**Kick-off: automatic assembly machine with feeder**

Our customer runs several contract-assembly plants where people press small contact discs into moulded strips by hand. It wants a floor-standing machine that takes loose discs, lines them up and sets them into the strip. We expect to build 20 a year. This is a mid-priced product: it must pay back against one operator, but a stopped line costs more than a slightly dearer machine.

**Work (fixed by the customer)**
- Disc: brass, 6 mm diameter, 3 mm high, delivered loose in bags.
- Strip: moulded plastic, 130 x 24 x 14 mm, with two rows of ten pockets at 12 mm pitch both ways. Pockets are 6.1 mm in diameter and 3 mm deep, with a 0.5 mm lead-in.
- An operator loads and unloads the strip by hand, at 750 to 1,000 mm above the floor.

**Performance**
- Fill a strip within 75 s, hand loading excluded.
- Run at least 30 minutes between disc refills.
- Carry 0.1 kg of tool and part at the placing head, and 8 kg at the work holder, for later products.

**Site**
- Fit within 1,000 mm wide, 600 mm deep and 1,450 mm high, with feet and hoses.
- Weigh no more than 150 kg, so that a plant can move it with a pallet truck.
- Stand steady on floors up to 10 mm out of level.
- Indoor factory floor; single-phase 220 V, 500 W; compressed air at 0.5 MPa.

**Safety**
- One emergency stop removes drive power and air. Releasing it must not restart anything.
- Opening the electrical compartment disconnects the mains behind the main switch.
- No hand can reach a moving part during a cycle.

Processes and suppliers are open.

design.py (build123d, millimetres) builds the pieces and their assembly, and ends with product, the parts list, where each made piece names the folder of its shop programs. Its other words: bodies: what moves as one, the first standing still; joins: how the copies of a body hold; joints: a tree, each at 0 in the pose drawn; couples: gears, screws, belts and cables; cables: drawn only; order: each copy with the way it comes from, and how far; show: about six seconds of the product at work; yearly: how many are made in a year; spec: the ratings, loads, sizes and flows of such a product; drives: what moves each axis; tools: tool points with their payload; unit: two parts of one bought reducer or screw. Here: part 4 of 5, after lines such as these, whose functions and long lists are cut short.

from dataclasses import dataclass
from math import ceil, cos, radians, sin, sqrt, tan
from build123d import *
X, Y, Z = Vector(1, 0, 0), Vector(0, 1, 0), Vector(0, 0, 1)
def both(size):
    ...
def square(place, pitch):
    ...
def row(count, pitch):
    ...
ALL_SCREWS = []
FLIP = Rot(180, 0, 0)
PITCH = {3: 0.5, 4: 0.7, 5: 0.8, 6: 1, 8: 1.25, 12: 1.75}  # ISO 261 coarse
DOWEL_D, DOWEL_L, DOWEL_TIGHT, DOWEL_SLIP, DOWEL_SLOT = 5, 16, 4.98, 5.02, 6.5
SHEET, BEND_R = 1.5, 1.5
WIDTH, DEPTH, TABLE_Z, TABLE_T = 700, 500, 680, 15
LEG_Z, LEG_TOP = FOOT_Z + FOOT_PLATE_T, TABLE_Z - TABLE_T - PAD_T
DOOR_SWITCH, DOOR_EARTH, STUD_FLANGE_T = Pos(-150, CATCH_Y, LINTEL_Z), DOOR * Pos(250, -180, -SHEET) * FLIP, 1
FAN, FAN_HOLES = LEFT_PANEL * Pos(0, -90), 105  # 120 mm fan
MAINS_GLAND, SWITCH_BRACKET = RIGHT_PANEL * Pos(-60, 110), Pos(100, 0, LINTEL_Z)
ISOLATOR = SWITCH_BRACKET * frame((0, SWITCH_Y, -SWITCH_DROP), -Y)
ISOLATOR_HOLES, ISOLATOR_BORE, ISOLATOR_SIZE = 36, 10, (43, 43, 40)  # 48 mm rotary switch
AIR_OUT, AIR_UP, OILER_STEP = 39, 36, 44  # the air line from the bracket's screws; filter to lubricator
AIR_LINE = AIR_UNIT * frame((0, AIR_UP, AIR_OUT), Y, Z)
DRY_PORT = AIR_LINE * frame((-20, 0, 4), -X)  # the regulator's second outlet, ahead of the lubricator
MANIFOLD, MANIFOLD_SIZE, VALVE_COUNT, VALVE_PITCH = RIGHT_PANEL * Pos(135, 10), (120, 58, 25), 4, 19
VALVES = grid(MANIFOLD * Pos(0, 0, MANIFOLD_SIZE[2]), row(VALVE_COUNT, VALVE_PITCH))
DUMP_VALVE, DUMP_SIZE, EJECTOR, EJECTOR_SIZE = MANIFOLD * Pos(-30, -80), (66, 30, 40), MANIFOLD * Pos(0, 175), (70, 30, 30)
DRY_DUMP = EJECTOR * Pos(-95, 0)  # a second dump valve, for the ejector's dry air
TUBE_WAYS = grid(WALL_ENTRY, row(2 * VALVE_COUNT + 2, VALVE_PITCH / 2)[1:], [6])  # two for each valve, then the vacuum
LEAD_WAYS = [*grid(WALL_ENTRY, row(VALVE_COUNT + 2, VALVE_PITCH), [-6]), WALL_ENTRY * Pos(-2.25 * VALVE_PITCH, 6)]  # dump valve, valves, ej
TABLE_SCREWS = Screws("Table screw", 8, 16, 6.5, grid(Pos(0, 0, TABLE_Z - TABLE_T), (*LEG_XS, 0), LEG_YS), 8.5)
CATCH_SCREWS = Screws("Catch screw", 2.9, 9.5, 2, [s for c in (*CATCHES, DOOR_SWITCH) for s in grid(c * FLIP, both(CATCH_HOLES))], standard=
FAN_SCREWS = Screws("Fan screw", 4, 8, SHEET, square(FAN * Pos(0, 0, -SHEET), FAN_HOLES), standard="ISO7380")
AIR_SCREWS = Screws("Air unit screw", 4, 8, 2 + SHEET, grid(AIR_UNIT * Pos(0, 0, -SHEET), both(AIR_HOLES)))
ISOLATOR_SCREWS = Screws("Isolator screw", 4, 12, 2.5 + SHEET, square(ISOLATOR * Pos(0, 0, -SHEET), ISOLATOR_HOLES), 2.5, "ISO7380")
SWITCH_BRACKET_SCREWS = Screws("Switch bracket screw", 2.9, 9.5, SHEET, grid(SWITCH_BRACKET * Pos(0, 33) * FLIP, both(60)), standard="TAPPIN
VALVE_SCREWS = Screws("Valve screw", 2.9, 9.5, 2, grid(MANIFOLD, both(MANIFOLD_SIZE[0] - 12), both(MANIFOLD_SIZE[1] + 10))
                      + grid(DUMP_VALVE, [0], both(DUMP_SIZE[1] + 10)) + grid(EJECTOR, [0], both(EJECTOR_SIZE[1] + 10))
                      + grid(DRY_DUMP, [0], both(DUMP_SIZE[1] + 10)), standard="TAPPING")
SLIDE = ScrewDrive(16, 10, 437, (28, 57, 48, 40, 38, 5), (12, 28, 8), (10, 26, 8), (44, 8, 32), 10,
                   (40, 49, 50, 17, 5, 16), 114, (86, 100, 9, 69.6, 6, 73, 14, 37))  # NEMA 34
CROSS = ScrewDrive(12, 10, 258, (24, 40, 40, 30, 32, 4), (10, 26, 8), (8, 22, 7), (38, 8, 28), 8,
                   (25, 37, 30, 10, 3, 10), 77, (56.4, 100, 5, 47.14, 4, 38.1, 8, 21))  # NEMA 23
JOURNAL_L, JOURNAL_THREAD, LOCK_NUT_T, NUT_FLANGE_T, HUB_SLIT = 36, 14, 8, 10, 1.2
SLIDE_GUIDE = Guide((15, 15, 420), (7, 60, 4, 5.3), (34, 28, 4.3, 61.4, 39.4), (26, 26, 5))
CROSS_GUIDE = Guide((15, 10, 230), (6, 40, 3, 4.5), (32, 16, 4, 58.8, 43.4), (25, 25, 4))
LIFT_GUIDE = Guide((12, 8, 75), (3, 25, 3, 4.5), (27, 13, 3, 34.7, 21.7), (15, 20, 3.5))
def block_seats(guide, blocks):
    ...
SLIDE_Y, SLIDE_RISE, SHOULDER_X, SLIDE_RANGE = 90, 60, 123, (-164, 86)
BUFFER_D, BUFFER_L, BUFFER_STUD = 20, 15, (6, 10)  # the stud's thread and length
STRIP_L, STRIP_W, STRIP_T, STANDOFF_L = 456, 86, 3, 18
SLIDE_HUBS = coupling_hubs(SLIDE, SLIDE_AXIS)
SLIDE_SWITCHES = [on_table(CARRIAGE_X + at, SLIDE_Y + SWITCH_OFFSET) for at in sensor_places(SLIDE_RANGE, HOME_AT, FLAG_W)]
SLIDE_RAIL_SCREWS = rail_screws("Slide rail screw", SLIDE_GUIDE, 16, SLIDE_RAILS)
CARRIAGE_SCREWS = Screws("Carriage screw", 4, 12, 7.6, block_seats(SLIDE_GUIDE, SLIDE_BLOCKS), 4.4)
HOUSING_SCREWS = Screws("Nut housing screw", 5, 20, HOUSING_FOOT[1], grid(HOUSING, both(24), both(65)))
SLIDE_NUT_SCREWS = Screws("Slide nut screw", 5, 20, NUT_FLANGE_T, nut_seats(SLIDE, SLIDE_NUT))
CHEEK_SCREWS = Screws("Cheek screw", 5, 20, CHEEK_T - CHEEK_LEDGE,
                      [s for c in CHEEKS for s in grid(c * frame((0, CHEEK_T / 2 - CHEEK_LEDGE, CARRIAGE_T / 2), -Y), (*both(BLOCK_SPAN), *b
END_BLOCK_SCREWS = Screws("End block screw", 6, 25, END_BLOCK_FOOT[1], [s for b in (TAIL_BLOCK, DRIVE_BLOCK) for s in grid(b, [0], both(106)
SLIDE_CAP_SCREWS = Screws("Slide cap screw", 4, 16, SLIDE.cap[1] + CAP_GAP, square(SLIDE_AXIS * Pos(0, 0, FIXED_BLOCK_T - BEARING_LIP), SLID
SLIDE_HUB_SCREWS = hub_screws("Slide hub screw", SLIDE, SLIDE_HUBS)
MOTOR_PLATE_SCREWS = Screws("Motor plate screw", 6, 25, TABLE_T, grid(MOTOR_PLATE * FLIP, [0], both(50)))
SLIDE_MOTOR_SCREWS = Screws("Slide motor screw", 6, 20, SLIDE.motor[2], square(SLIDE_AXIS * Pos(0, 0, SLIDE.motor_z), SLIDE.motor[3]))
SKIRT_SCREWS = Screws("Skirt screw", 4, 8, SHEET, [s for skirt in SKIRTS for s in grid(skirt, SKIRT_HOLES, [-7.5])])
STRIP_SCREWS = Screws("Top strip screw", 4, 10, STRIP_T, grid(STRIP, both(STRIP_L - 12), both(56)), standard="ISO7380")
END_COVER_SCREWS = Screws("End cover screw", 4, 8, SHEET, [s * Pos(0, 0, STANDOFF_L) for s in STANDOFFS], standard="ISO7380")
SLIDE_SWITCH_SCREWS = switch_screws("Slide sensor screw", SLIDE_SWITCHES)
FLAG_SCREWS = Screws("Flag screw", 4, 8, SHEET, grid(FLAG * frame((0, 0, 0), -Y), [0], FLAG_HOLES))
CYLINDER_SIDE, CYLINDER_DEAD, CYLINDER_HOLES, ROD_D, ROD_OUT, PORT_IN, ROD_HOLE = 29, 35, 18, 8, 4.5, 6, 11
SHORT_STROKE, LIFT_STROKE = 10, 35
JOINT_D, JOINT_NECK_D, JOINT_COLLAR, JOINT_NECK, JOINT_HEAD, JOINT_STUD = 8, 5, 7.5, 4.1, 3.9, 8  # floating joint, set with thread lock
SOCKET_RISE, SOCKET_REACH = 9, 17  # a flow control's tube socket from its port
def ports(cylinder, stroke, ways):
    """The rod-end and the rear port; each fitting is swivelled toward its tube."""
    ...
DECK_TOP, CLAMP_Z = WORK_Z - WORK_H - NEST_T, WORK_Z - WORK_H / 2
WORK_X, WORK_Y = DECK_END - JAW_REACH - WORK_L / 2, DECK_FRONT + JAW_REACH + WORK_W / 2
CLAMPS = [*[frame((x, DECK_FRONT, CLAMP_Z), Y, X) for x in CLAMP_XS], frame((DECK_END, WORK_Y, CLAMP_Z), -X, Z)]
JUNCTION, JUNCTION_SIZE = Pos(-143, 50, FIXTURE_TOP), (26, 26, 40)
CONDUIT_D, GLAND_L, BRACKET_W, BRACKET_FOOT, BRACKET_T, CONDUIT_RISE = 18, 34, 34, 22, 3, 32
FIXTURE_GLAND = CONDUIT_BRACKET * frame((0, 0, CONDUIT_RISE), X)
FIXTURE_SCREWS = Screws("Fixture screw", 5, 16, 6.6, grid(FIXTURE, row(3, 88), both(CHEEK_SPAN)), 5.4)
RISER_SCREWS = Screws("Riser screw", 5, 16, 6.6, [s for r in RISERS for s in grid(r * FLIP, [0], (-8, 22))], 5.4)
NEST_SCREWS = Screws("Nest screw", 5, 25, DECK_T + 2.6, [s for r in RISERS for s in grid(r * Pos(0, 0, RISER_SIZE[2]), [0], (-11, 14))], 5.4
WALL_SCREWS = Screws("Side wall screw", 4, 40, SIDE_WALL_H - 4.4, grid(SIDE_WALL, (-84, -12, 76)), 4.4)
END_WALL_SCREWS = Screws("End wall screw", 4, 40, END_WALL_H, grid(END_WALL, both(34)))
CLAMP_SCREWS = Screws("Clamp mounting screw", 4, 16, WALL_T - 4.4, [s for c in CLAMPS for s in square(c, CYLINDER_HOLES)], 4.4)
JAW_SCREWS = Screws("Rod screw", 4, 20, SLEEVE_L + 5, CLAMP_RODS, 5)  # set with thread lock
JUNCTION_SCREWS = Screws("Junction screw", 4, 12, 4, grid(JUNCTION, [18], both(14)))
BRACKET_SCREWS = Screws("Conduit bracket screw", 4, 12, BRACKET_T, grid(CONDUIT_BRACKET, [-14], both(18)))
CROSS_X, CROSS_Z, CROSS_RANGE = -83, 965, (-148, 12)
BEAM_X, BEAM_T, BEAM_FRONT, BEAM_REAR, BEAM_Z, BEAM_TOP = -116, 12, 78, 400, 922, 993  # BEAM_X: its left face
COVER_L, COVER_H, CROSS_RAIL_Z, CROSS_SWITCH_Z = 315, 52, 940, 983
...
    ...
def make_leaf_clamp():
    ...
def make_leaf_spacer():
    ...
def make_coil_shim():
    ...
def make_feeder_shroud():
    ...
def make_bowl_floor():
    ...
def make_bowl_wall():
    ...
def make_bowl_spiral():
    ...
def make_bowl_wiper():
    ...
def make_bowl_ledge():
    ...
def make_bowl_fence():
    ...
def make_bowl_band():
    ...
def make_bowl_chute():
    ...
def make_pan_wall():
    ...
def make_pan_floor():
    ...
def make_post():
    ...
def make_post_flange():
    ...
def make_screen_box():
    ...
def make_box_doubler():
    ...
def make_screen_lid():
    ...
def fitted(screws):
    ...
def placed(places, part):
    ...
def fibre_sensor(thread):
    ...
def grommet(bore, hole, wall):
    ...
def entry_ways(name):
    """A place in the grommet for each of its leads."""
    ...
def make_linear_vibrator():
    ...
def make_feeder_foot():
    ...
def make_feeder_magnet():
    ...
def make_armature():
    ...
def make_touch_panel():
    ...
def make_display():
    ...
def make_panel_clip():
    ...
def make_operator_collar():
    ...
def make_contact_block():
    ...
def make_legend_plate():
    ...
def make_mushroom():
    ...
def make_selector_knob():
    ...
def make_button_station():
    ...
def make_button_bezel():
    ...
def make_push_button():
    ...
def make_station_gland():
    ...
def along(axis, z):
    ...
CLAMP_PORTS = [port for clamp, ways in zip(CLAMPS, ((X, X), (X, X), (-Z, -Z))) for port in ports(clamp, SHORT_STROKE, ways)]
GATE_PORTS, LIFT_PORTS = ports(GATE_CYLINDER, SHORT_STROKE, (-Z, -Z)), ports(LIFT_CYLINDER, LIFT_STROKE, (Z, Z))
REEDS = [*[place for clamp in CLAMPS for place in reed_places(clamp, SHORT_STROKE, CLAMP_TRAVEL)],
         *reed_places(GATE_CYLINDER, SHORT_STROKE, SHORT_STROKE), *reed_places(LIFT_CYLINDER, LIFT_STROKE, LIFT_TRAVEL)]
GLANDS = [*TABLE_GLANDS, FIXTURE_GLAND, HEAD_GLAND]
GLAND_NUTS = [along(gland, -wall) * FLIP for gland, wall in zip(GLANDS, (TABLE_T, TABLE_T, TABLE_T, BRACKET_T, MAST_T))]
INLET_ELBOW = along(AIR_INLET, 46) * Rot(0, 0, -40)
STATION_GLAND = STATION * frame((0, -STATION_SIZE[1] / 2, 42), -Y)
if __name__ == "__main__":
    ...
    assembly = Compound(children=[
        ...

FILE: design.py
        GATE_PLATE * make_escapement_plate(),  # Escapement plate-1
        *fitted(GATE_PLATE_SCREWS),  # Escapement plate screw
        *fitted(GATE_SCREWS),  # Escapement mounting screw
        PART_SENSOR * fibre_sensor(SENSOR_L),  # Part sensor-1
        PLINTH_SHIM * make_plinth_shim(),  # Plinth shim-1
        PLINTH * make_plinth(),  # Plinth-1
        *fitted(PLINTH_SCREWS),  # Plinth screw
        VIBRATOR * make_linear_vibrator(),  # Linear vibrator-1
        *fitted(VIBRATOR_SCREWS),  # Vibrator screw, thread lock
        CARRIER * make_track_carrier(),  # Track carrier-1
        *fitted(CARRIER_SCREWS),  # Carrier screw, thread lock
        TRACK * make_track(),  # Track-1
        TRACK_LID * make_track_cover(),  # Track cover-1
        *fitted(TRACK_SCREWS),  # Track screw, thread lock
        *fitted(TRACK_LID_SCREWS),  # Track cover screw
        FULL_SENSOR * fibre_sensor(FULL_SENSOR_L),  # Track sensor-1

        *placed(FEEDER_FEET, make_feeder_foot()),  # Feeder foot
        *placed(FEEDER_FOOT_SCREWS.seats, sleeve(6.4, 20, FOOT_SHIM_T)),  # Foot shim
        *fitted(FEEDER_FOOT_SCREWS),  # Feeder foot screw
        FEEDER_BASE * make_feeder_base(),  # Feeder base-1
        COIL_SHIM * make_coil_shim(),  # Coil shim-1
        MAGNET * make_feeder_magnet(),  # Feeder coil-1
        *fitted(MAGNET_SCREWS),  # Magnet screw, thread lock
        *placed(LEAF_PLACES, make_leaf_spring()),  # Leaf spring
        *placed([end for _, end in LEAF_SPACERS], make_leaf_spacer()),  # Leaf spacer
        *placed([along(leaf_seat, PACK_T) for leaf_seat in LEAF_SEATS], make_leaf_clamp()),  # Leaf clamp
        *fitted(LEAF_SCREWS),  # Leaf screw, thread lock
        DISC * make_top_disc(),  # Top disc-1
        ARMATURE * make_armature(),  # Armature-1
        *fitted(ARMATURE_SCREWS),  # Armature screw, thread lock
        SHROUD * make_feeder_shroud(),  # Feeder shroud-1
        *fitted(SHROUD_SCREWS),  # Shroud screw
        SHROUD_GROMMET * grommet(5, LEAD_HOLE_D, SHEET),  # Shroud grommet-1
        BOWL * make_bowl_floor(),  # Bowl floor-1
        BOWL * make_bowl_wall(),  # Bowl wall-1
        along(BOWL, FLOOR_RIM - SHEET / 2) * Rot(0, 0, -90) * make_bowl_spiral(),  # Bowl spiral-1
        along(BOWL, WIPER_Z) * Rot(0, 0, WIPER_FROM) * make_bowl_wiper(),  # Bowl wiper-1
        along(BOWL, LEDGE_Z) * make_bowl_ledge(),  # Bowl ledge-1
        BOWL * Pos(0, -BAND_SHIFT, LEDGE_Z) * make_bowl_band(),  # Bowl band-1
        Pos(BOWL_X, TRACK_Y, FEED_Z + CHUTE_DROP) * make_bowl_chute(),  # Bowl chute-1
        BOWL * Pos(0, -FENCE_SHIFT, LEDGE_Z + SHEET) * make_bowl_fence(),  # Bowl fence-1
        along(BOWL, PAN_Z) * make_pan_wall(),  # Pan wall-1
        along(BOWL, PAN_Z) * make_pan_floor(),  # Pan floor-1
        along(BOWL, FLOOR_HUB) * sleeve(*BOWL_WASHER),  # Centre washer-1

        *fitted(BOWL_BOLT),  # Centre bolt

        *placed(POST_FLANGES, make_post_flange()),  # Post flange
        along(POST_FLANGES[0], FLANGE_T) * make_post(),  # Post-1
        *fitted(POST_SCREWS),  # Post screw
        BOX * make_screen_box(),  # Screen box-1
        DOUBLER * make_box_doubler(),  # Box doubler-1
        *fitted(BOX_SCREWS),  # Box screw
        BOX_LID * make_screen_lid(),  # Screen lid-1
        *fitted(LID_SCREWS),  # Lid screw
        TOUCH_PANEL * make_touch_panel(),  # Touch panel-1
        TOUCH_PANEL * make_display(),  # Display-1
        *placed(PANEL_CLIPS, make_panel_clip()),  # Panel clip
        *fitted(CLIP_SCREWS),  # Clip screw
        *placed(LEGENDS, make_legend_plate()),  # Legend plate
        SELECTOR * make_operator_collar(),  # Selector collar-1
        along(LEGENDS[0], -SHEET) * make_contact_block(),  # Selector contacts-1
        SELECTOR * Rot(0, 0, 45) * make_selector_knob(),  # Selector knob-1
        EMERGENCY_STOP * make_operator_collar(),  # Emergency stop collar-1
        along(LEGENDS[1], -SHEET) * make_contact_block(),  # Emergency stop contacts-1
        EMERGENCY_STOP * make_mushroom(),  # Emergency stop knob-1
        STATION * make_button_station(),  # Button station-1
        *placed(STATION_BUTTONS, make_button_bezel()),  # Button bezel
        STATION_BUTTONS[0] * make_push_button(),  # Stop button-1
        STATION_BUTTONS[1] * make_push_button(),  # Start button-1
        STATION_GLAND * make_station_gland(),  # Station gland-1
        *fitted(STATION_SCREWS),  # Station screw
    ])


# ======== Cables and air tubes
BLACK, GREY, EARTH, BLUE_TUBE, CLEAR_TUBE = "black rubber", "grey plastic", "#7fae1b plastic", "#1f86d0 plastic", "#e6e2da plastic"
LIVE, NEUTRAL = "#6b4226 plastic", "#2a56b8 plastic"
LOOM_Y = 315  # the air tubes hang in this plane, in front of the switchgear
END_CLAMP_LOOPS = (((20, 80, 816), (-8, 79, 806), (-18, 60, 799), (-5, 46, 803)),  # its tubes turn into the gland, one from below
                   ((37, 86, 826), (0, 69, 845), (-7, 57, 835), (0, 54, 822)))  # and one from above
STATION_WAY, STOP_WAY, EARTH_WAYS, LEVEL_STEP = 7, 16, (18, 19), 8  # blocks of the terminal row, and the step from level to level
MAINS_UNITS = (("Motor supply", 0), ("Control supply", 0), ("Feeder controller", 0), ("Feeder controller", 1))


def carried(stops):
    """Pairs of body and point; a body's name holds for the points after it."""
    body, pairs = "frame", []
    for stop in stops:
        if isinstance(stop, str):
            body = stop
        elif not pairs or (Vector(stop) - pairs[-1][1]).length > 0.01:
            pairs.append((body, Vector(stop)))
    return pairs


def cable(d, finish, through):
    return {"d": d, "finish": finish, "through": [[body, [round(v, 2) for v in at], [round(v, 3) for v in way.normalized()]] for body, at, way in through]}


def wire(d, finish, *stops):
    """Laid in straight runs, with bends of four diameters."""
    pairs = carried(stops)
    points = [at for _, at in pairs]
    through = [(*pairs[0], points[1] - points[0])]
    for before, (body, corner), after in zip(points, pairs[1:], points[2:]):
        come, go = corner - before, after - corner
        back = min(4 * d * tan(radians(come.get_angle(go)) / 2), *[run.length * (0.95 if end else 0.49) for run, end in ((come, before is points[0]), (go, after is points[-1]))])
        if back > 0.05:
            through += [(body, corner - come.normalized() * back, come), (body, corner + go.normalized() * back, go)]
    return cable(d, finish, [*through, (*pairs[-1], points[-1] - points[-2])])


def hose(d, finish, leaves, arrives, *stops):
    """Hanging in a free curve."""
    pairs = carried(stops)
    points = [at for _, at in pairs]
    ways = [leaves, *[(b - a).normalized() + (c - b).normalized() for a, b, c in zip(points, points[1:], points[2:])], arrives]
    return cable(d, finish, [(*pair, way) for pair, way in zip(pairs, ways)])


def spot(place, x=0, y=0, z=0):
    return (place * Pos(x, y, z)).position


def socket(port):
    return spot(port, SOCKET_REACH - 2, 0, SOCKET_RISE)


def bundle(gland, k, z):
    """The k-th of six places round the middle of a gland's bore."""
    return spot(gland * Rot(0, 0, 60 * k), 4.4, 0, z)


def on_plate(x, y, depth=WIRE_DEPTH):
    return spot(PLATE, x, y, depth)


def into_duct(x, duct, side):
    """Through the nearest slot in the top (side 1) or the underside (-1) of a duct, to its middle."""
    n = min(max(round((DUCT_X - x) / DUCT_PITCH), 0), DUCT_SLOTS["Upper duct"] - 1)
    slot = DUCT_X - DUCT_PITCH * (n - (duct == LOWER_DUCT and n == DUCT_SLOTS["Lower duct"]))  # not through the lower duct's last finger
    return [on_plate(slot, duct + side * (DUCT_W / 2 + 6)), on_plate(slot, duct)]


def terminal(name, way, side, n=0, level=0):
    """From a terminal on top of a rail device (side 1) or under it (-1), into the duct beside it."""
    _, w, h, _, ways = MODULES[name]
    at = spot(module_places(name)[n], row(ways, w / ways)[way], side * h / 2, WIRE_DEPTH - DIN_H - level * LEVEL_STEP)
    return [at, *into_duct(at.X, UPPER_DUCT if side > 0 else LOWER_DUCT, -side)]


def socket_lead(place, x, y, depth, reach=20):
    """From a socket on the front of a device, over its top into the lower duct."""
    at, out = spot(place, x, y, depth), spot(place, x, y, depth + reach)
    mouth, middle = into_duct(at.X, LOWER_DUCT, -1)
    return [at, out, Vector(mouth.X, out.Y, mouth.Z - 6), mouth - Z * 6, middle]


def plug(name, y, n=0):
    return socket_lead(unit_places(name)[n], 0, y, UNITS[name][3], 28 - y / 4)


def through_wall(start, out, way, inside):
    """From a device on the right wall, out to a distance from it, and in through a way of the wall's grommet."""
    turn = spot(way, z=out)
    return [start, Vector(turn.X, start.Y, start.Z), turn, spot(way, z=-inside)]


def tube_end(start, out, n):
    way = through_wall(start, out, TUBE_WAYS[n], 58 - n)
    return [*way, Vector(way[-1].X, LOOM_Y, way[-1].Z)]


def valve_port(valve, side):
    return tube_end(spot(VALVES[valve], 0, side * VALVE_PITCH / 2, 38), 87 - 3 * side, 2 * valve + (side > 0))


def valve_lead(start, out, n):
    way = through_wall(start, out, LEAD_WAYS[n], 40)
    return [*way, on_plate(way[-1].X, LOWER_DUCT)]


def link(d, finish, start, end):
    """Joins two ways that end in the ducts; the side duct leads from the upper to the lower."""
    side = [Vector(DUCT_X, way[-1].Y, way[-1].Z) for way in (start, end)] if abs(start[-1].Z - end[-1].Z) > 1 else []
    return wire(d, finish, *start, *side, *reversed(end))


def poles(name, side, n=0):
    return [terminal(name, way, side, n) for way in (0, 1)]


def inlet(name, n=0):
    return [plug(name, y, n) for y in (44, 36)]


def mains_pair(starts, ends):
    return [link(3, colour, start, end) for colour, start, end in zip((LIVE, NEUTRAL), starts, ends)]


def door_lead(x):
    start = spot(DOOR_SWITCH, x, 40, -12)
    mouth, middle = into_duct(start.X, UPPER_DUCT, 1)
    return [start, Vector(mouth.X, mouth.Y, start.Z), middle]


def from_table(x, y, level):
    """Down from the table, and at that level back to the upper duct."""
    mouth, middle = into_duct(x, UPPER_DUCT, 1)
    return [(x, y, level + 15), (mouth.X, mouth.Y, level), middle]


def via(name, n, height):
    x, y, _ = entry_ways(f"{name} grommet")[n].position
    return [(x, y, height), *from_table(x, y, 618)]


def field(way):
    return terminal("Terminal row", way, 1)


def tube_to(finish, start, level, end):
    x, y, _ = start[-1]
    return wire(4, finish, *start, (x, y, level), (end[-1].X, LOOM_Y, level), *reversed(end))


def escapement_tube(k):
    """Bows out to the left on its way to the table, and is laid from there to its valve."""
    port, (foot, *_) = GATE_PORTS[k], via("Escapement", 3 - k, TABLE_Z + 4)
    bow = hose(4, BLUE_TUBE, -Z, -Z, socket(port), (-218, 322 + 8 * k, 822), (-238, 328 + 6 * k, 790), (-226, 332 + 5 * k, 750), foot)
    return {**bow, "through": bow["through"] + tube_to(BLUE_TUBE, [foot], 560 + 5 * k, valve_port(1, 2 * k - 1))["through"][1:]}


def down_post(dx):
    x, y = POST_X + dx, POST_Y - 8
    return [(x, y, BOX_Z + 22), (x, y, TABLE_Z - 2), (x, y - 8, LEG_TOP + 5), *from_table(x, y - 8, 612)]


def contact(operator, x):
    return [spot(operator, x, 18, -40), spot(operator, x, 32, -40)]


def lug_barrel(n):
    return spot(EARTH_POINTS[n], LUG_L - 1, 0, 2.8)


def reed_lead(n):
    return spot(REEDS[n], z=-20)


MAINS = [  # the lead hangs coiled on the right wall until it is connected on site
    hose(7, BLACK, -Z, -X, (398, 118, 488), (402, 112, 430), (438, 112, 396), (462, 124, 420), (428, 140, 470), (398, 150, 450), (420, 152, 398),
         (456, 160, 404), (446, 178, 452), (400, 190, 490), spot(MAINS_GLAND, z=23), spot(MAINS_GLAND, z=-8)),
    wire(7, BLACK, spot(MAINS_GLAND, z=-8), spot(MAINS_GLAND, z=-75), spot(ISOLATOR, z=-75), spot(ISOLATOR, z=-SHEET - ISOLATOR_SIZE[2])),
    *mains_pair([[spot(ISOLATOR, ISOLATOR_SIZE[0] / 2, y, -28), spot(ISOLATOR, 53, y, -28), on_plate(153, UPPER_DUCT + 28), on_plate(153, UPPER_DUCT)] for y in both(16)],
                poles("Earth leakage breaker", 1)),
    *mains_pair(poles("Earth leakage breaker", -1), poles("Circuit breaker", -1)), *mains_pair(poles("Circuit breaker", 1), inlet("Control supply")),
    *mains_pair(poles("Earth leakage breaker", -1), poles("Contactor", -1)), *mains_pair(poles("Contactor", 1), poles("Contactor", 1, 1)),
    *[core for n in (1, 2) for core in mains_pair(poles("Contactor", -1, 1), poles("Circuit breaker", -1, n))],
    *mains_pair(poles("Circuit breaker", 1, 1), inlet("Motor supply")),
    *[core for n in (0, 1) for core in mains_pair(poles("Circuit breaker", 1, 2), inlet("Feeder controller", n))],
    *[link(3, LIVE, start, door_lead(x))
      for start, x in ((terminal("Circuit breaker", 0, -1, level=1), -4), (terminal("Earth leakage breaker", 2, 1), 4))],
    link(3, NEUTRAL, terminal("Earth leakage breaker", 2, -1), terminal("Circuit breaker", 1, -1, level=1)),
    link(3, EARTH, [spot(MAINS_GLAND, z=-8), spot(MAINS_GLAND, z=-30), on_plate(315, LOWER_DUCT)], terminal("Terminal row", EARTH_WAYS[1], -1)),
    link(3, EARTH, [lug_barrel(0), lug_barrel(0) + X * 40, on_plate(-88, -150), *into_duct(-88, LOWER_DUCT, -1)], terminal("Terminal row", EARTH_WAYS[0], -1)),
    link(3, EARTH, [lug_barrel(1), spot(EARTH_POINTS[1], 60, 0, 3), (256, 400, 715), (246, 446, 712), (120, 456, 712), (62, 400, 712),
                    *via("Feeder", 1, 712)], field(EARTH_WAYS[1])),
    link(3, EARTH, [lug_barrel(2), spot(EARTH_POINTS[2], 45, 0, 3), (170, 70, 160), (-60, 150, 155), (137, 260, 155), on_plate(137, -190),
                    *into_duct(137, LOWER_DUCT, -1)], field(EARTH_WAYS[0])),
    *[link(3, EARTH, plug(name, 28, n), terminal("Terminal row", EARTH_WAYS[k % 2], -1, level=1 + k // 2)) for k, (name, n) in enumerate(MAINS_UNITS)]]
CONTROL = [
    *[link(5, "red plastic", plug("Motor supply", y), plug(driver, -36)) for driver, y in (("Slide driver", -40), ("Cross driver", -70))],
    *[link(5, GREY, terminal("PLC", 3 * way, -1), plug(driver, 38)) for way, driver in enumerate(("Slide driver", "Cross driver"))],
    *[link(4, GREY, terminal("PLC", 9 + n, -1), plug("Feeder controller", 16, n)) for n in (0, 1)],
    *[link(4, GREY, terminal("PLC", 14 + n, -1), valve_lead(spot(valve, 0, 70, 7), MANIFOLD_SIZE[2] + 7, 1 + n)) for n, valve in enumerate(VALVES)],
    link(4, GREY, terminal("PLC", 12, -1), valve_lead(spot(EJECTOR, 30, 8, 22), 56, VALVE_COUNT + 1)),
    *[link(4, "red plastic", plug("Control supply", 12 - 12 * n), terminal(load, 0, 1)) for n, load in enumerate(("PLC", "Safety relay", "Terminal row"))],
    *[link(2.5, GREY, terminal("Safety relay", 1, -1, level=n), terminal("Terminal row", STOP_WAY + n, -1)) for n in (0, 1)],
    link(2, GREY, terminal("Safety relay", 3, 1, level=1), terminal("PLC", 4, 1)),
    *[lead for n in (0, 1) for lead in (link(2, "red plastic", terminal("Safety relay", 1 + n, 1), terminal("Contactor", 4, 1, n)),
                                        link(2, BLACK, terminal("Contactor", 4, -1, n), terminal("Terminal row", n, -1)))],
    link(2, GREY, terminal("Safety relay", 0, -1), terminal("Contactor", 3, -1)), link(2, GREY, terminal("Contactor", 3, 1), terminal("Contactor", 3, 1, 1)),
    link(2, GREY, terminal("Contactor", 3, -1, 1), terminal("Terminal row", STATION_WAY, -1)),
    link(2, GREY, terminal("Terminal row", STATION_WAY, -1, level=1), terminal("Safety relay", 3, 1)),
    *[link(4, GREY, terminal("Safety relay", 3, -1), plug(driver, 26)) for driver in ("Slide driver", "Cross driver")],
    link(7, GREY, terminal("PLC", 8, 1), terminal("Terminal row", 10, -1)),
    link(4, GREY, terminal("Safety relay", 2, -1), valve_lead(spot(DUMP_VALVE, -17.5, 0, 32), 52, 0)),
    link(4, GREY, terminal("Safety relay", 2, -1), valve_lead(spot(DRY_DUMP, 17.5, 0, 32), 52, -1)),
    *[link(2, colour, [spot(FAN, -50, y, -25 - SHEET), spot(FAN, -50, y, -50), on_plate(-295, LOWER_DUCT)], terminal("Terminal row", 2 + way, -1))
      for way, (y, colour) in enumerate(((42, BLACK), (45, "red plastic")))]]
FIELD = [
    *[link(6, BLACK, via("Motor", n, TABLE_Z + SLIDE_RISE - SLIDE.motor[0] / 2), plug("Slide driver", y)) for n, y in enumerate((-12, 14))],
    *[link(5, BLACK, via("Beam", n, CROSS_Z - CROSS.motor[3] / 2 + 4), plug("Cross driver", y)) for n, y in ((0, -12), (4, 14))],
    *[link(3, BLACK, [spot(switch, 21, 0, 5), spot(switch, SWITCH_LEAD, 0, 5), *from_table(switch.position.X + SWITCH_LEAD, switch.position.Y, 625)], field(1 + n))
      for n, switch in enumerate(SLIDE_SWITCHES)],
    *[link(2.5, BLACK, [spot(switch, 21, 0, 2 + 3 * n), spot(switch, 30, 0, 2 + 3 * n), spot(switch, 46, -12, 2 + 3 * n),
                        (BEAM_X - 2 - 3 * n, 425, CROSS_SWITCH_Z + 12), (BEAM_X - 2 - 3 * n, 425, 915), *via("Beam", 1 + n, 800)], field(4 + n))
      for n, switch in enumerate(CROSS_SWITCHES)],
    link(5, BLACK, [spot(STATION_GLAND), spot(STATION_GLAND, z=20), *via("Station", 0, STATION_GLAND.position.Z)], field(STATION_WAY)),
    link(2.5, BLACK, [spot(PART_SENSOR, z=12), spot(PART_SENSOR, z=26), (-210, 290, 840), *via("Escapement", 4, 760)], field(8)),
    *[link(2.5, BLACK, [reed_lead(6 + n), reed_lead(6 + n) + Y * 40, (-195, 378, 820 - 20 * n), *via("Escapement", n, 740)], field(9 + n)) for n in (0, 1)],
    link(2.5, BLACK, [spot(FULL_SENSOR, z=12), spot(FULL_SENSOR, z=23), spot(FULL_SENSOR, 0, -40, 23), *via("Feeder", 3, 760)], field(11)),
    link(5, BLACK, [spot(VIBRATOR, 0, 17, 50), spot(VIBRATOR, 0, 60, 50), *via("Feeder", 2, VIBRATOR.position.Z + 50)], plug("Feeder controller", -36, 1)),
    link(5, BLACK, [spot(MAGNET, -19, -17, 19), spot(SHROUD_GROMMET, z=-24), *via("Feeder", 0, SHROUD_GROMMET.position.Z)],
         plug("Feeder controller", -36)),
    link(4, GREY, [spot(TOUCH_PANEL, 0, -30, -28), spot(TOUCH_PANEL, 0, -30, -46), spot(TOUCH_PANEL, 0, -80, -46), *down_post(0)], terminal("PLC", 18, 1)),
    *[link(2.5, GREY, [*contact(operator, x), spot(operator, -44 * side, 32, -40), *down_post(side * (3.4 + 2.6 * n))], field(way + n))
      for operator, side, way in ((SELECTOR, -1, 14), (EMERGENCY_STOP, 1, STOP_WAY)) for n, x in enumerate(both(20))],
    *[link(4, GREY, [spot(gland, z=14), *from_table(gland.position.X, gland.position.Y, 615)], field(12 + n)) for n, gland in enumerate(TABLE_GLANDS[:2])]]
CONDUITS = [  # tubes and leads run through them unbroken, but are drawn only up to their mouths
    hose(CONDUIT_D, BLACK, X, -Z, "carriage", spot(FIXTURE_GLAND, z=14), spot(FIXTURE_GLAND, z=60),
         "frame", (204, 85, 842), (290, 110, 840), (376, 170, 796), (350, 222, 772), spot(TABLE_GLANDS[0], z=GLAND_L), spot(TABLE_GLANDS[0], z=14)),
    hose(CONDUIT_D, BLACK, Y, -Z, "head", spot(HEAD_GLAND, z=14), spot(HEAD_GLAND, z=50),
         "frame", (-164, 496, 1008), (-164, 500, 850), spot(TABLE_GLANDS[1], z=GLAND_L), spot(TABLE_GLANDS[1], z=14))]
AIR = [  # the inlet tube is connected on site; the side clamps' tubes meet at their valve in two Y fittings that are left out
    hose(8, CLEAR_TUBE, Plane(INLET_ELBOW).x_dir, Y, spot(INLET_ELBOW, 20, 0, 22), (452, 45, 560), (489, 48, 488), (480, 75, 400), (440, 135, 342), (375, 260, 290)),
    wire(8, BLACK, spot(AIR_LINE, 0, 1.5 * OILER_STEP), spot(AIR_LINE, 0, 85), spot(AIR_LINE, 22, 130), spot(AIR_LINE, 22, 250), spot(AIR_LINE, 0, 326),
         spot(DUMP_VALVE, 101, 0, 20), spot(DUMP_VALVE, DUMP_SIZE[0] / 2, 0, 20)),
    wire(8, BLUE_TUBE, spot(DUMP_VALVE, 20, DUMP_SIZE[1] / 2, 16), spot(MANIFOLD, -10, -MANIFOLD_SIZE[1] / 2, 16)),
    wire(6, BLACK, spot(DRY_PORT, 16, 0, 9), spot(DRY_PORT, 85, 0, 9), spot(DRY_DUMP, -75, 0, 14), spot(DRY_DUMP, -DUMP_SIZE[0] / 2, 0, 14)),  # dry air
    wire(6, BLACK, spot(DRY_DUMP, DUMP_SIZE[0] / 2, 0, 14), spot(EJECTOR, -EJECTOR_SIZE[0] / 2, 0, 14)),
    tube_to(BLUE_TUBE, [bundle(TABLE_GLANDS[1], 4, 14)], 604, tube_end(spot(EJECTOR, 22, -6, 22), 42, 2 * VALVE_COUNT)),
    *[tube_to(BLACK, [bundle(TABLE_GLANDS[1], 2 * k, 14)], 609 + 5 * k, valve_port(0, side)) for k, side in enumerate((-1, 1))],
    *[tube_to(BLUE_TUBE, [bundle(TABLE_GLANDS[0], k, 14)], 575 + 5 * k, valve_port(2 + k // 4, 2 * (k % 2) - 1)) for k in range(6)],
    *map(escapement_tube, (0, 1)),
    *[hose(4, BLUE_TUBE, X, X, "carriage", socket(port), *([(-62, port.position.Y + (4, -4)[k], 884), (-30, 56 + 10 * k, 882)] if k < 2 else []),
           (2, 56 + 5 * k, 860 + 3 * k), bundle(FIXTURE_GLAND, k, -21), bundle(FIXTURE_GLAND, k, 10)) for k, port in enumerate(CLAMP_PORTS[:4])],
    *[hose(4, BLUE_TUBE, -Z, X, "carriage", socket(port), *END_CLAMP_LOOPS[k], bundle(FIXTURE_GLAND, 4 + k, -21), bundle(FIXTURE_GLAND, 4 + k, 10))
      for k, port in enumerate(CLAMP_PORTS[4:])],
    *[hose(4, BLACK, Z, Y, "head", socket(port), *way, bundle(HEAD_GLAND, 2 * k, -21), bundle(HEAD_GLAND, 2 * k, 10))
      for k, (port, way) in enumerate(zip(LIFT_PORTS, ([(-218, 250, 1052), (-190, 236, 1078)], [(-178, 240, 1092)])))],
    hose(4, BLUE_TUBE, Z, Y, "head", spot(FILTER, z=FILTER_L - 4), (-226, 252, 1064), (-190, 240, 1084), bundle(HEAD_GLAND, 4, -21), bundle(HEAD_GLAND, 4, 10)),
    hose(4, BLUE_TUBE, -Z, X, "head", spot(FILTER, z=4), "ram", spot(VACUUM_PORT, z=10))]
SENSOR_LEADS = [
    *[wire(2, BLACK, "carriage", reed_lead(n), (REEDS[n].position.X, 30, CLAMP_Z), (REEDS[n].position.X, 30, 836), (-108, 42 + 3 * n, 822 - 5 * n),
           spot(JUNCTION, JUNCTION_SIZE[0] / 2, 3 * n - 8, 35 - 5 * n)) for n in range(4)],
    *[wire(2, BLACK, "carriage", reed_lead(n), (92 + n, WORK_Y, REEDS[n].position.Z), (92 + n, WORK_Y, 815), (34, 92, 798), (20, 78, 798), (-100, 66 - 2 * n, 798),
           spot(JUNCTION, JUNCTION_SIZE[0] / 2, 16 - 2 * n, 11)) for n in (4, 5)],
    wire(4, BLACK, "carriage", spot(JUNCTION, JUNCTION_SIZE[0] / 2, 0, 14), (-60, 50, 801), spot(FIXTURE_GLAND, z=-60), spot(FIXTURE_GLAND, z=10)),
    *[hose(2, BLACK, Z, Y, "head", reed_lead(8 + n), Vector(HEAD_X, REEDS[8 + n].position.Y, 1056), (-200, 246, 1066 - 30 * n), (-245, 244, 1046), (-215, 236, 1076),
           bundle(HEAD_GLAND, 1 + 2 * n, -21), bundle(HEAD_GLAND, 1 + 2 * n, 10)) for n in (0, 1)]]


# ======== The product
def made(material, finish, *names, **more):
    return {name: {"folder": name.lower().replace(" ", "_"), "material": material, "finish": finish, **more} for name in names}


def bought(what, material, finish, grams, *threads):
    return {"bought": what, "material": material, "finish": finish, "grams": grams, "threads": list(threads)}


def thread(male, d, length, mouth=Pos(), pitch=None):
    """A thread that runs from its mouth toward -z."""
    return {"male": male, "d": d, "pitch": pitch or PITCH[d], "from": list(mouth.position), "to": list(along(mouth, -length).position)}


def copies(name, *numbers):
    return [f"{name}-{n}" for n in numbers or (1,)]


def span(name, first, last):
    return copies(name, *range(first, last + 1))


def ones(*names):
    return [f"{name}-1" for name in names]


def every(*sets):
    return [copy for screws in sets for copy in span(screws.name, 1, len(screws.seats))]


def dowels_in(piece):
    return [f"Dowel-{n}" for n, (host, _) in enumerate(DOWELS, 1) if host == piece]


def guide_pieces(axis, guide, what, rail_grams, block_grams):
    taps = [thread(False, guide.holes[2], guide.taps[2], mouth) for mouth in block_seats(guide, [Pos()])]
    return {f"{axis} rail": bought(what, "bearing steel", "ground steel", rail_grams),
            f"{axis} block": bought(what, "bearing steel", "ground steel", block_grams, *taps)}


def drive_pieces(axis, drive, hub, screws, fixed, floating, motor, grams):
    spindle = f"ball screw and nut {drive.d} x {drive.lead}, thread {drive.thread} long"
    coupling = f"clamping claw coupling {drive.coupling[0]} x {drive.coupling[2]}, bores {drive.stub} and {drive.motor[6]}"
    journal = drive.fixed[0]
    clamping = thread(False, screws.d, screws.length - screws.grip, hub.inverse() * screws.seats[0])
    return {
        f"{axis} ball screw": bought(spindle, "bearing steel", "bright steel", grams["screw"], thread(True, journal, JOURNAL_THREAD, Pos(0, 0, JOURNAL_L), 1)),
        f"{axis} ball nut": bought(spindle, "bearing steel", "grey steel", grams["nut"]),
        f"{axis} fixed bearing inner": bought(fixed, "bearing steel", "ground steel", 7),
        f"{axis} fixed bearing outer": bought(fixed, "bearing steel", "ground steel", 14),
        f"{axis} tail bearing inner": {"bought": floating},
        f"{axis} tail bearing outer": {"bought": floating},
        f"{axis} circlip": {**bought(f"shaft circlip DIN 471 {drive.floating[0]}", "spring steel", "blackened steel", 0.3), "flexible": True},
        f"{axis} lock nut": bought(f"lock nut M{journal} x 1", "steel", "blackened steel", 11, thread(False, journal, LOCK_NUT_T, Pos(0, 0, LOCK_NUT_T), 1)),
        f"{axis} coupling hub": bought(coupling, "aluminium", "aluminium", grams["hub"], clamping),
        f"{axis} coupling drive hub": bought(coupling, "aluminium", "aluminium", grams["hub"], clamping),
        f"{axis} coupling spider": bought(coupling, "TPU", "#b3261e plastic", grams["hub"] / 8),
        f"{axis} motor": bought(motor, "laminated steel", "black paint", grams["motor"]),
        f"{axis} motor shaft": bought(motor, "stainless steel 303", "ground steel", grams["shaft"])}


def cylinder_pieces(name, stroke, grams):
    what = f"double-acting air cylinder, bore 16, stroke {stroke}, compact, with 4 mm sensor grooves"
    holes = [thread(False, 4, 10, mouth) for mouth in square(Pos(), CYLINDER_HOLES)] + [thread(False, 5, 5, port) for port in ports(Pos(), stroke, (X, X))]
    return {name: bought(what, "aluminium", "aluminium", grams, *holes),
            f"{name} rod": bought(what, "stainless steel", "stainless steel", grams / 5, thread(False, 4, 10))}


def operator_pieces(name, what, knob):
    return {f"{name} collar": bought(what, "PA6", "black plastic", 12, thread(True, 22, 16, pitch=1.5)),
            f"{name} contacts": bought(what, "PA6", "grey plastic", 35, thread(False, 22, 16, pitch=1.5)),
            f"{name} knob": bought(what, "PA6", knob, 10)}


def put(names, way=Z, travel=60):
    return {"put": [names] if isinstance(names, str) else names, "from": list(way), "travel": travel}


def group(name, *steps):
    return {"group": name, "steps": list(steps)}


def outward(place):
    return Plane(place).z_dir


def each_in(name, places, numbers=None, travel=30):
    """Steps that bring copies in along their own axes; those that come from one side share a step."""
    sides = {}
    for n in numbers or range(1, len(places) + 1):
        sides.setdefault(tuple(round(v, 6) + 0 for v in outward(places[n - 1])), []).append(f"{name}-{n}")
    return [put(names, way, travel) for way, names in sides.items()]


def screw_in(screws, *numbers):
    return each_in(screws.name, screws.seats, numbers, screws.length + screws.sunk + 2)


def from_inside(names, over_duct=False):
    """In through the cabinet's open front, and up against the table."""
    down = [[0, 0, -45], [0, -DUCT_H - 20, 0], [0, 0, -50]] if over_duct else [[0, 0, -95]]
    return {"put": names, "path": [*down, [0, -DEPTH, 0]]}


def beside_post(screws, rise):
    return [{"put": copies(screws.name, n, n + 2), "path": [[0, 0, rise], [0, DEPTH if screws.seats[n - 1].position.Y > POST_Y else -DEPTH, 0]]}
            for n in (1, 2)]


def spindle_parts(axis):
    return [*ones(*[f"{axis} {name}" for name in ("ball screw", "tail bearing inner", "circlip", "spacer", "lock nut", "coupling hub",
                                                  "coupling spider", "coupling drive hub", "motor shaft")]),
            *span(f"{axis} fixed bearing inner", 1, 2), *span(f"{axis} hub screw", 1, 2)]


def spindle_joins(axis):
    spindle = f"{axis} ball screw-1"
    return [[f"{axis} coupling hub-1", spindle, "clamp"], [f"{axis} coupling drive hub-1", f"{axis} motor shaft-1", "clamp"],
            [f"{axis} tail bearing inner-1", spindle, "press"]]  # a k5 seat behind a circlip, drawn at its nominal size


def fixed_end_steps(axis, way, cap_screws):
    return [*[put([f"{axis} fixed bearing inner-{n}", f"{axis} fixed bearing outer-{n}"], way, 80) for n in (1, 2)],
            put(f"{axis} bearing cap-1", way), *screw_in(cap_screws), put(f"{axis} spacer-1", way), put(f"{axis} lock nut-1", way),
            put(ones(f"{axis} coupling hub", f"{axis} coupling spider", f"{axis} coupling drive hub"), way)]


def tail_steps(axis, way):
    return [put(ones(f"{axis} tail bearing inner", f"{axis} tail bearing outer"), way), put(f"{axis} circlip-1", way)]


def cylinder_steps(name, n, k, cylinder):
    """Brings the k-th cylinder, copy n of its name, up to its plate, and gives it flow controls and reed switches."""
    pair = (2 * k - 1, 2 * k)
    return [put([f"{name}-{n}", f"{name} rod-{n}"], -outward(cylinder)), put(copies("Reed sensor", *pair), -outward(cylinder), 80),
            *each_in("Flow control", CLAMP_PORTS + GATE_PORTS + LIFT_PORTS, pair)]


def clamp_steps(n):
    way = outward(CLAMPS[n - 1])
    return [*cylinder_steps("Short cylinder", n, n, CLAMPS[n - 1]), *screw_in(CLAMP_SCREWS, *range(4 * n - 3, 4 * n + 1)),
            put(f"Rod sleeve-{n}", way), put(f"Clamp pad-{n}", way), *screw_in(JAW_SCREWS, n)]


def gland_steps(*numbers):
    return [*each_in("Conduit gland", GLANDS, numbers), *each_in("Conduit gland nut", GLAND_NUTS, numbers, 22)]


def earth_steps(n):
    return [put(f"{name}-{n}", outward(EARTH_POINTS[n - 1])) for name in ("Earth lock washer", "Earth lug")]


def operator_steps(name, place):
    return [put(ones(f"{name} collar", f"{name} knob"), outward(place)), put(f"{name} contacts-1", -outward(place))]


def leaf_steps(n):
    """The n-th leaf gets its spacers on the bench, and is then laid on its pack."""
    way, spacers = outward(LEAF_PLACES[n - 1]), [f"Leaf spacer-{k}" for k, (leaf, _) in enumerate(LEAF_SPACERS, 1) if leaf == n]
    if not spacers:
        return [put(f"Leaf spring-{n}", way, 10)]
    return [group(f"leaf {n}", {"put": [f"Leaf spring-{n}"]}, put(spacers, way, 10)), put(f"@leaf {n}", way, 10)]


PAINT, CREAM, GREEN = "#c4c4be paint", "#d9d8b0 paint", "#1f6a30 paint"
ALUMINIUM, STEEL, STAINLESS, TOOL_STEEL = "aluminium 6061-T6", "mild steel S235", "stainless steel 304", "tool steel O1"
LEVELLING_FOOT = "levelling foot M12 x 100, base 80, 500 kg"
AIR_SET = "air filter-regulator and lubricator G1/4 with gauge, hand slide valve and inlet elbow"
VALVE_ISLAND = "valve island, four 5/2 solenoid valves 24 V 2.5 W on a manifold, with silencers"
MAIN_SWITCH = "mains isolator switch 2-pole 230 V 16 A, 48 x 48, handle for a padlock, shrouded terminals"
DOOR_UNIT = "door interlock switch 230 V 3 A, plunger, 1 NC"
SPRUNG_CUP = f"vacuum suction cup {CUP_D} mm, flat, nitrile, on a sprung holder M6, stroke {NOZZLE_STROKE}, 1 to 2 N"
TWO_BUTTONS = "push button station, start 2 NO and stop 1 NC, 24 V, with gland"
CATCH_UNIT = "magnet catch 40 N on an angle bracket"
VIBRATOR_MAGNET = "vibrating solenoid actuator 230 V 30 VA, E core and armature"
HMI = "7-inch touch panel 24 V 8 W"
JUNCTION_UNIT = "sensor junction box, six inputs, 24 V, with lamp"
STUD_RELIEF = Pos(0, 0, -1.5)

PIECES = {
    **made(STEEL, PAINT, "Upright", "Long tube", "Lintel", "Short tube", "Foot plate", "Table pad", "Panel pin", "Mounting bar"),
    **made("steel DC01", PAINT, "Floor panel", "Rear panel", "Left panel", "Right panel", "Front panel", "Screen box", "Screen lid"),
    **made("galvanised steel DX51D", "zinc steel", "Mounting plate", "Flag", "Switch bracket"),
    **made(STEEL, "chrome", "Table plate"),
    **made(STEEL, "blackened steel", "Slide bearing cap", "Cross bearing cap", "Slide spacer", "Cross spacer", "Fixture base", "Leaf clamp", "Box doubler"),
    **made(STEEL, "nickel", "Side wall", "End wall", "Shuttle guide", "Keeper", "Plinth"),
    **made(ALUMINIUM, "aluminium", "Carriage plate", "Nut housing", "Cheek", "Drive end housing", "Tail end housing", "Slide motor plate",
           "Riser", "Deck", "Column foot", "Column", "Beam", "Front plate", "Cross bearing housing", "Nut bracket", "Cross motor plate",
           "Head plate", "Lift mount", "Escapement stand", "Escapement plate", "Track carrier"),
    **made(STAINLESS, "stainless steel", "Skirt", "Top strip", "End cover", "Conduit bracket", "Beam cover", "Conduit mast",
           "Track cover", "Post", "Post flange", "Bowl chute", "Drive cover", "Stand shim", "Plinth shim", "Coil shim", "Leaf spacer"),
    **made("stainless steel 303", "stainless steel", "Floating joint", threads=[thread(True, 4, JOINT_STUD - 1.5, STUD_RELIEF)]),
    **made(STEEL, "nickel", "Ram", threads=[thread(False, 6, NOZZLE_STUD + 2, FLIP)]),
    **made(TOOL_STEEL, "bright steel", "Nest", "Shuttle", "Track", "Depth stop"),
    **made("acetal (POM)", "white plastic", "Clamp pad"),
    **made(STAINLESS, GREEN, "Bowl floor", "Bowl wall", "Bowl spiral", "Bowl wiper", "Bowl ledge", "Bowl fence", "Bowl band", "Pan wall", "Pan floor"),
    **made("cast iron", CREAM, "Feeder base"),
    **made("steel DC01", CREAM, "Feeder shroud"),
    **made(ALUMINIUM, "#16264f paint", "Top disc"),
    **made("spring steel", "blackened steel", "Leaf spring", flexible=True),
    **made(STEEL, "blackened steel", "Target plate"),

    **{s.name: {"bought": f"{s.standard} {'' if s.standard == 'TAPPING' else 'M'}{s.d}x{s.length}"} for s in ALL_SCREWS},
    "Dowel": {"bought": f"ISO2338 {DOWEL_D}x{DOWEL_L}"},
    "Foot nut": {"bought": "ISO4032 M12"},
    "Depth lock nut": {"bought": "ISO4032 M4"},
    "Earth nut": {"bought": "ISO4032 M5"},
    "Centre washer": {"bought": "ISO7089 M8"},
    "Earth stud": bought("weld stud M5 x 12, ISO 13918 PT, steel 4.8, copper plated", STEEL, "copper", 1.6, thread(True, 5, 10, Pos(0, 0, 12))),
    "Clinch nut": {"bought": "CLINCH M4"},
    "Standoff": bought("hexagon standoff M4 x 18, male and female", "brass", "nickel", 5, thread(True, 4, 6), thread(False, 4, 9, Pos(0, 0, STANDOFF_L))),
    "Rod sleeve": bought("spacer sleeve 8 x 4.3 x 8", "steel", "zinc steel", 2),
    "Levelling foot stud": bought(LEVELLING_FOOT, "zinc steel", "zinc steel", 110, thread(True, 12, 100, Pos(0, 0, 100))),
    "Levelling foot base": bought(LEVELLING_FOOT, "PA6", "black plastic", 23),
    "Recessed grip": bought("snap-in recessed grip 96 x 38", "ABS", "black plastic", 12),
    "Magnetic catch": bought(CATCH_UNIT, "ABS", "white plastic", 9),
    "Catch magnet": bought(CATCH_UNIT, "ferrite magnet", "zinc steel", 8),
    "Door switch": bought(DOOR_UNIT, "PA6", "black plastic", 30),
    "Door switch plunger": bought(DOOR_UNIT, "PA6", "white plastic", 1),
    "Conduit gland": bought("conduit gland M20 x 1.5, long thread, for 18 mm conduit", "PA6", "black plastic", 12, thread(True, 20, 21, pitch=1.5)),
    "Conduit gland nut": bought("lock nut M20 x 1.5", "PA6", "black plastic", 2, thread(False, 20, 5, Pos(0, 0, 5), 1.5)),
    "Mains gland": bought("cable gland M16 x 1.5, cable 4.5 to 10 mm, nylon", "PA6", "black plastic", 6, thread(True, 16, 8, pitch=1.5)),
    "Mains gland nut": bought("lock nut M16 x 1.5", "PA6", "black plastic", 1.5, thread(False, 16, 5, Pos(0, 0, 5), 1.5)),
    "Gland plug": bought("rubber blanking plug for an 18 mm conduit gland", "rubber", "black rubber", 6),
    "Wall grommet": bought("rubber grommet 106 x 26 x 1.5, membrane pierced for 16 leads of 4 mm", "rubber", "black rubber", 20),
    "Shroud grommet": bought("rubber grommet 9 x 5 x 1.5", "rubber", "black rubber", 0.6),
    **{name: bought("rubber grommet 20.5 x 15, closed, pierced for each lead", "rubber", "black rubber", 7) for name in ENTRIES},
    **{name + part: bought(f"slotted wiring duct 40 x 60 with lid, {duct_length(name)} long", "PVC", "grey plastic", round(grams * duct_length(name)))
       for name in DUCTS for part, grams in (("", 0.28), (" lid", 0.11))},
    "Lead grommet": bought("rubber grommet 9 x 3 x 15", "rubber", "black rubber", 1),
    "Earth lug": bought("crimp ring terminal for 2.5 mm2 earth wire, M5", "copper", "nickel", 1),
    "Earth lock washer": bought("serrated lock washer DIN 6798 A 5.3", "spring steel", "zinc steel", 0.3),
    "Top-hat rail": bought("DIN top-hat rail 35 x 7.5, EN 60715", "steel", "zinc steel", 200),
    "Earth leakage breaker": bought("earth leakage circuit breaker 2-pole 230 V 10 A 30 mA with 230 V shunt trip, IP20, DIN clip", "PA6", "white plastic", 290),
    "Circuit breaker": bought("circuit breaker 2-pole 230 V C4, IP20, DIN clip", "PA6", "white plastic", 210),
    "Contactor": bought("contactor 3-pole 9 A with mirror contact, coil 24 V, IP20, DIN clip", "PA6", "grey plastic", 350),
    "Safety relay": bought("safety relay, two channels, monitored reset, four safety contacts and a signal output, 24 V, DIN clip", "PA6", "yellow plastic", 180),
    "Control supply": bought("enclosed power supply 230 V to 24 V 100 W, with terminal cover and mounting lugs", "aluminium", "aluminium", 340),
    "PLC": bought("PLC 24 V, 24 inputs, 16 transistor outputs, two pulse outputs, DIN clip", "ABS", "dark grey plastic", 600),
    "Terminal row": bought("row of 20 three-level terminal blocks with earth terminals, DIN clip", "PA6", "grey plastic", 300),
    "Motor supply": bought("enclosed power supply 48 V 350 W, 7.3 A, with terminal cover and mounting lugs", "aluminium", "aluminium", 760),
    "Slide driver": bought("closed-loop step driver 48 V, 8 A peak, with enable input", "aluminium", "black paint", 580),
    "Cross driver": bought("closed-loop step driver 48 V, 5 A peak, with enable input", "aluminium", "black paint", 280),
    "Feeder controller": bought("vibratory feeder controller 230 V 1.5 A, variable frequency 40 to 140 Hz, IP20", "aluminium", "light grey paint", 600),
    "Valve manifold": bought(VALVE_ISLAND, "aluminium", "aluminium", 400),
    "Solenoid valve": bought(VALVE_ISLAND, "aluminium", "light grey paint", 120),
    "Silencer": bought(VALVE_ISLAND, "brass", "brass", 10),
    "Dump valve": bought("3/2 solenoid dump valve G1/4 with silencer, 24 V 3 W", "aluminium", "aluminium", 200),
    "Vacuum ejector": bought("vacuum ejector, 0.7 nozzle, with supply valve, blow-off valve, silencer and vacuum sensor 24 V", "PBT", "black plastic", 95),
    "Fan": bought("axial fan 120 x 120 x 25, 24 V 4 W, with M4 inserts", "PBT", "black plastic", 160,
                  *[thread(False, 4, 10, mouth) for mouth in square(Pos(), FAN_HOLES)]),
    "Isolator collar": bought(MAIN_SWITCH, "PA6", "yellow plastic", 14),
    "Isolator contacts": bought(MAIN_SWITCH, "PA6", "grey plastic", 85, *[thread(False, 4, 10, ISOLATOR.inverse() * mouth) for mouth in ISOLATOR_SCREWS.seats]),
    "Isolator knob": bought(MAIN_SWITCH, "PA6", "red plastic", 11),
    "Legend plate": bought("blank legend plate 30 x 48 for 22 mm operators", "aluminium", "aluminium", 1.3),
    **operator_pieces("Selector", "selector switch 22 mm, 2 positions, 24 V", "black plastic"),
    **operator_pieces("Emergency stop", "emergency stop button 22 mm, 40 mm head, 2 NC", "#c4202a plastic"),
    "Air unit": bought(AIR_SET, "aluminium", "black paint", 480),
    "Air unit cup": bought(AIR_SET, "PC", "#b9b2a4 plastic", 45),
    "Regulator ring": bought(AIR_SET, "ABS", "#8c1c28 plastic", 4),
    "Lubricator dome": bought(AIR_SET, "PC", "#d8d4c8 plastic", 6),
    "Gauge dial": bought(AIR_SET, "PC", "white plastic", 2),
    "Shut-off sleeve": bought(AIR_SET, "aluminium", "#1597c0 paint", 70),
    "Inlet elbow": bought(AIR_SET, "PBT", "white plastic", 20),
    **guide_pieces("Slide", SLIDE_GUIDE, "profile rail and carriage 15, standard, 420 long, 11.4 kN", 610, 180),
    **guide_pieces("Cross", CROSS_GUIDE, "profile rail and carriage miniature 15, long, 230 long, 6.37 kN", 235, 92),
    **guide_pieces("Lift", LIFT_GUIDE, "profile rail and carriage miniature 12, standard, 75 long, 2.84 kN", 49, 34),
    **drive_pieces("Slide", SLIDE, SLIDE_HUBS[0], SLIDE_HUB_SCREWS, "angular contact ball bearing 7001, 12 x 28 x 8", "BEARING 6000",
                   "NEMA 34 stepper motor with encoder, 86 x 100, 4.5 N m, 48 V 6 A", dict(screw=690, nut=241, hub=60, motor=2600, shaft=105)),
    **drive_pieces("Cross", CROSS, CROSS_HUBS[0], CROSS_HUB_SCREWS, "angular contact ball bearing 7000, 10 x 26 x 8", "BEARING 608",
                   "NEMA 23 stepper motor with encoder, 56 x 100, 1.9 N m, 48 V 2.8 A", dict(screw=240, nut=140, hub=14, motor=1150, shaft=28)),
    "Support flange": bought("flanged support housing FF10", "steel", "blackened steel", 55),
    "Slide buffer": bought(f"polyurethane buffer {BUFFER_D} x {BUFFER_L}, 90 Shore A, with M{BUFFER_STUD[0]} stud", "polyurethane rubber", "black rubber", 11,
                           thread(True, *BUFFER_STUD)),
    "Cross buffer": bought("rubber buffer plug 14 x 12", "rubber", "black rubber", 2),
    "Proximity sensor": bought("inductive home and limit sensor 30 x 18 x 10, 24 V, range 5", "PBT", "#b03020 plastic", 12),
    **cylinder_pieces("Short cylinder", SHORT_STROKE, 80),
    **cylinder_pieces("Lift cylinder", LIFT_STROKE, 120),
    "Flow control": bought("one-way flow control elbow M5, 4 mm tube", "PBT", "#e2dccb plastic", 7, thread(True, 5, 4)),
    "Reed sensor": bought("reed sensor 24 V with lamp, clip for a 4 mm groove", "PBT", "dark grey plastic", 1),
    "Vacuum fitting": bought("push-in fitting M5, 4 mm tube, round body", "brass", "nickel", 3, thread(True, 5, 4)),
    "Nozzle holder": bought(SPRUNG_CUP, "brass", "nickel", 5, thread(True, 6, NOZZLE_STUD - 1.5, STUD_RELIEF)),  # set with thread sealant
    "Nozzle stem": bought(SPRUNG_CUP, "stainless steel", "stainless steel", 1.5),
    "Suction cup": bought(SPRUNG_CUP, "rubber", "black rubber", 0.1),
    "Vacuum filter": bought("in-line vacuum filter for 4 mm tube", "PC", "#e2dccb plastic", 3),
    "Part sensor": bought("fixed-focus optical sensor M4, 24 V, spot 0.4 at 7 mm", "stainless steel", "stainless steel", 3, thread(True, 4, SENSOR_L)),
    "Track sensor": bought("coaxial optical sensor M4, 24 V, narrow beam, range 0.5 to 10 mm", "stainless steel", "stainless steel", 2,
                           thread(True, 4, FULL_SENSOR_L)),
    "Junction box": bought(JUNCTION_UNIT, "zinc", "#6b5c4c paint", 60),
    "Junction lamp": bought(JUNCTION_UNIT, "PC", "#ff5a60 plastic", 1),
    "Workpiece": {**bought("customer's moulded strip with 20 pockets", "PA6", "grey plastic", 48), "prop": True},
    "Linear vibrator": bought("linear vibratory feeder drive 230 V 15 W", "steel", "dark grey paint", 2300,
                              *[thread(False, 5, 10, VIBRATOR.inverse() * mouth) for mouth in CARRIER_SCREWS.seats]),
    "Feeder foot": bought("rubber buffer mount 20 x 20 M6, 45 Shore, stud 18 mm and tapped hole", "rubber NR", "black rubber", 18,
                          thread(True, 6, FOOT_STUD, Pos(0, 0, FOOT_STUD)), thread(False, 6, FOOT_TAP, Pos(0, 0, -FEEDER_FOOT) * FLIP)),
    "Foot shim": bought("pack of shim washers 6.4 x 20", "steel", "bright steel", 9),
    "Feeder coil": bought(VIBRATOR_MAGNET, "laminated steel", "dark grey paint", 750),
    "Armature": bought(VIBRATOR_MAGNET, "laminated steel", "blackened steel", 110),
    "Touch panel": bought(HMI, "ABS", "black plastic", 520),
    "Display": bought(HMI, "glass", "#dfe8ff plastic", 35),
    "Panel clip": bought("touch panel mounting clip M4", "steel", "zinc steel", 8, thread(False, 4, 10, Pos(5, 0, -10))),
    "Button station": bought(TWO_BUTTONS, "ABS", "white plastic", 190, *[thread(False, 4, 7, STATION.inverse() * mouth) for mouth in STATION_SCREWS.seats]),
    "Button bezel": bought(TWO_BUTTONS, "zinc", "chrome", 12),
    "Stop button": bought(TWO_BUTTONS, "PC", "#9a2030 plastic", 3),
    "Start button": bought(TWO_BUTTONS, "PC", "#1d7a55 plastic", 3),
    "Station gland": bought(TWO_BUTTONS, "PA6", "black plastic", 3),
}

BOWL_PARTS = ones("Bowl floor", "Bowl wall", "Bowl spiral", "Bowl wiper", "Bowl ledge", "Bowl fence", "Bowl band", "Bowl chute", "Pan wall", "Pan floor")
CLAMP_NAMES = ("left clamp", "right clamp", "end clamp")
PUSH_CONTROLS = {"emergency stop": ("Emergency stop knob", "Emergency stop collar-1", EMERGENCY_STOP),
                 "stop button": ("Stop button", "Button bezel-1", STATION_BUTTONS[0]), "start button": ("Start button", "Button bezel-2", STATION_BUTTONS[1])}
TURN_CONTROLS = {"selector": ("Selector knob", "Selector collar-1", SELECTOR), "isolator": ("Isolator knob", "Isolator collar-1", ISOLATOR)}
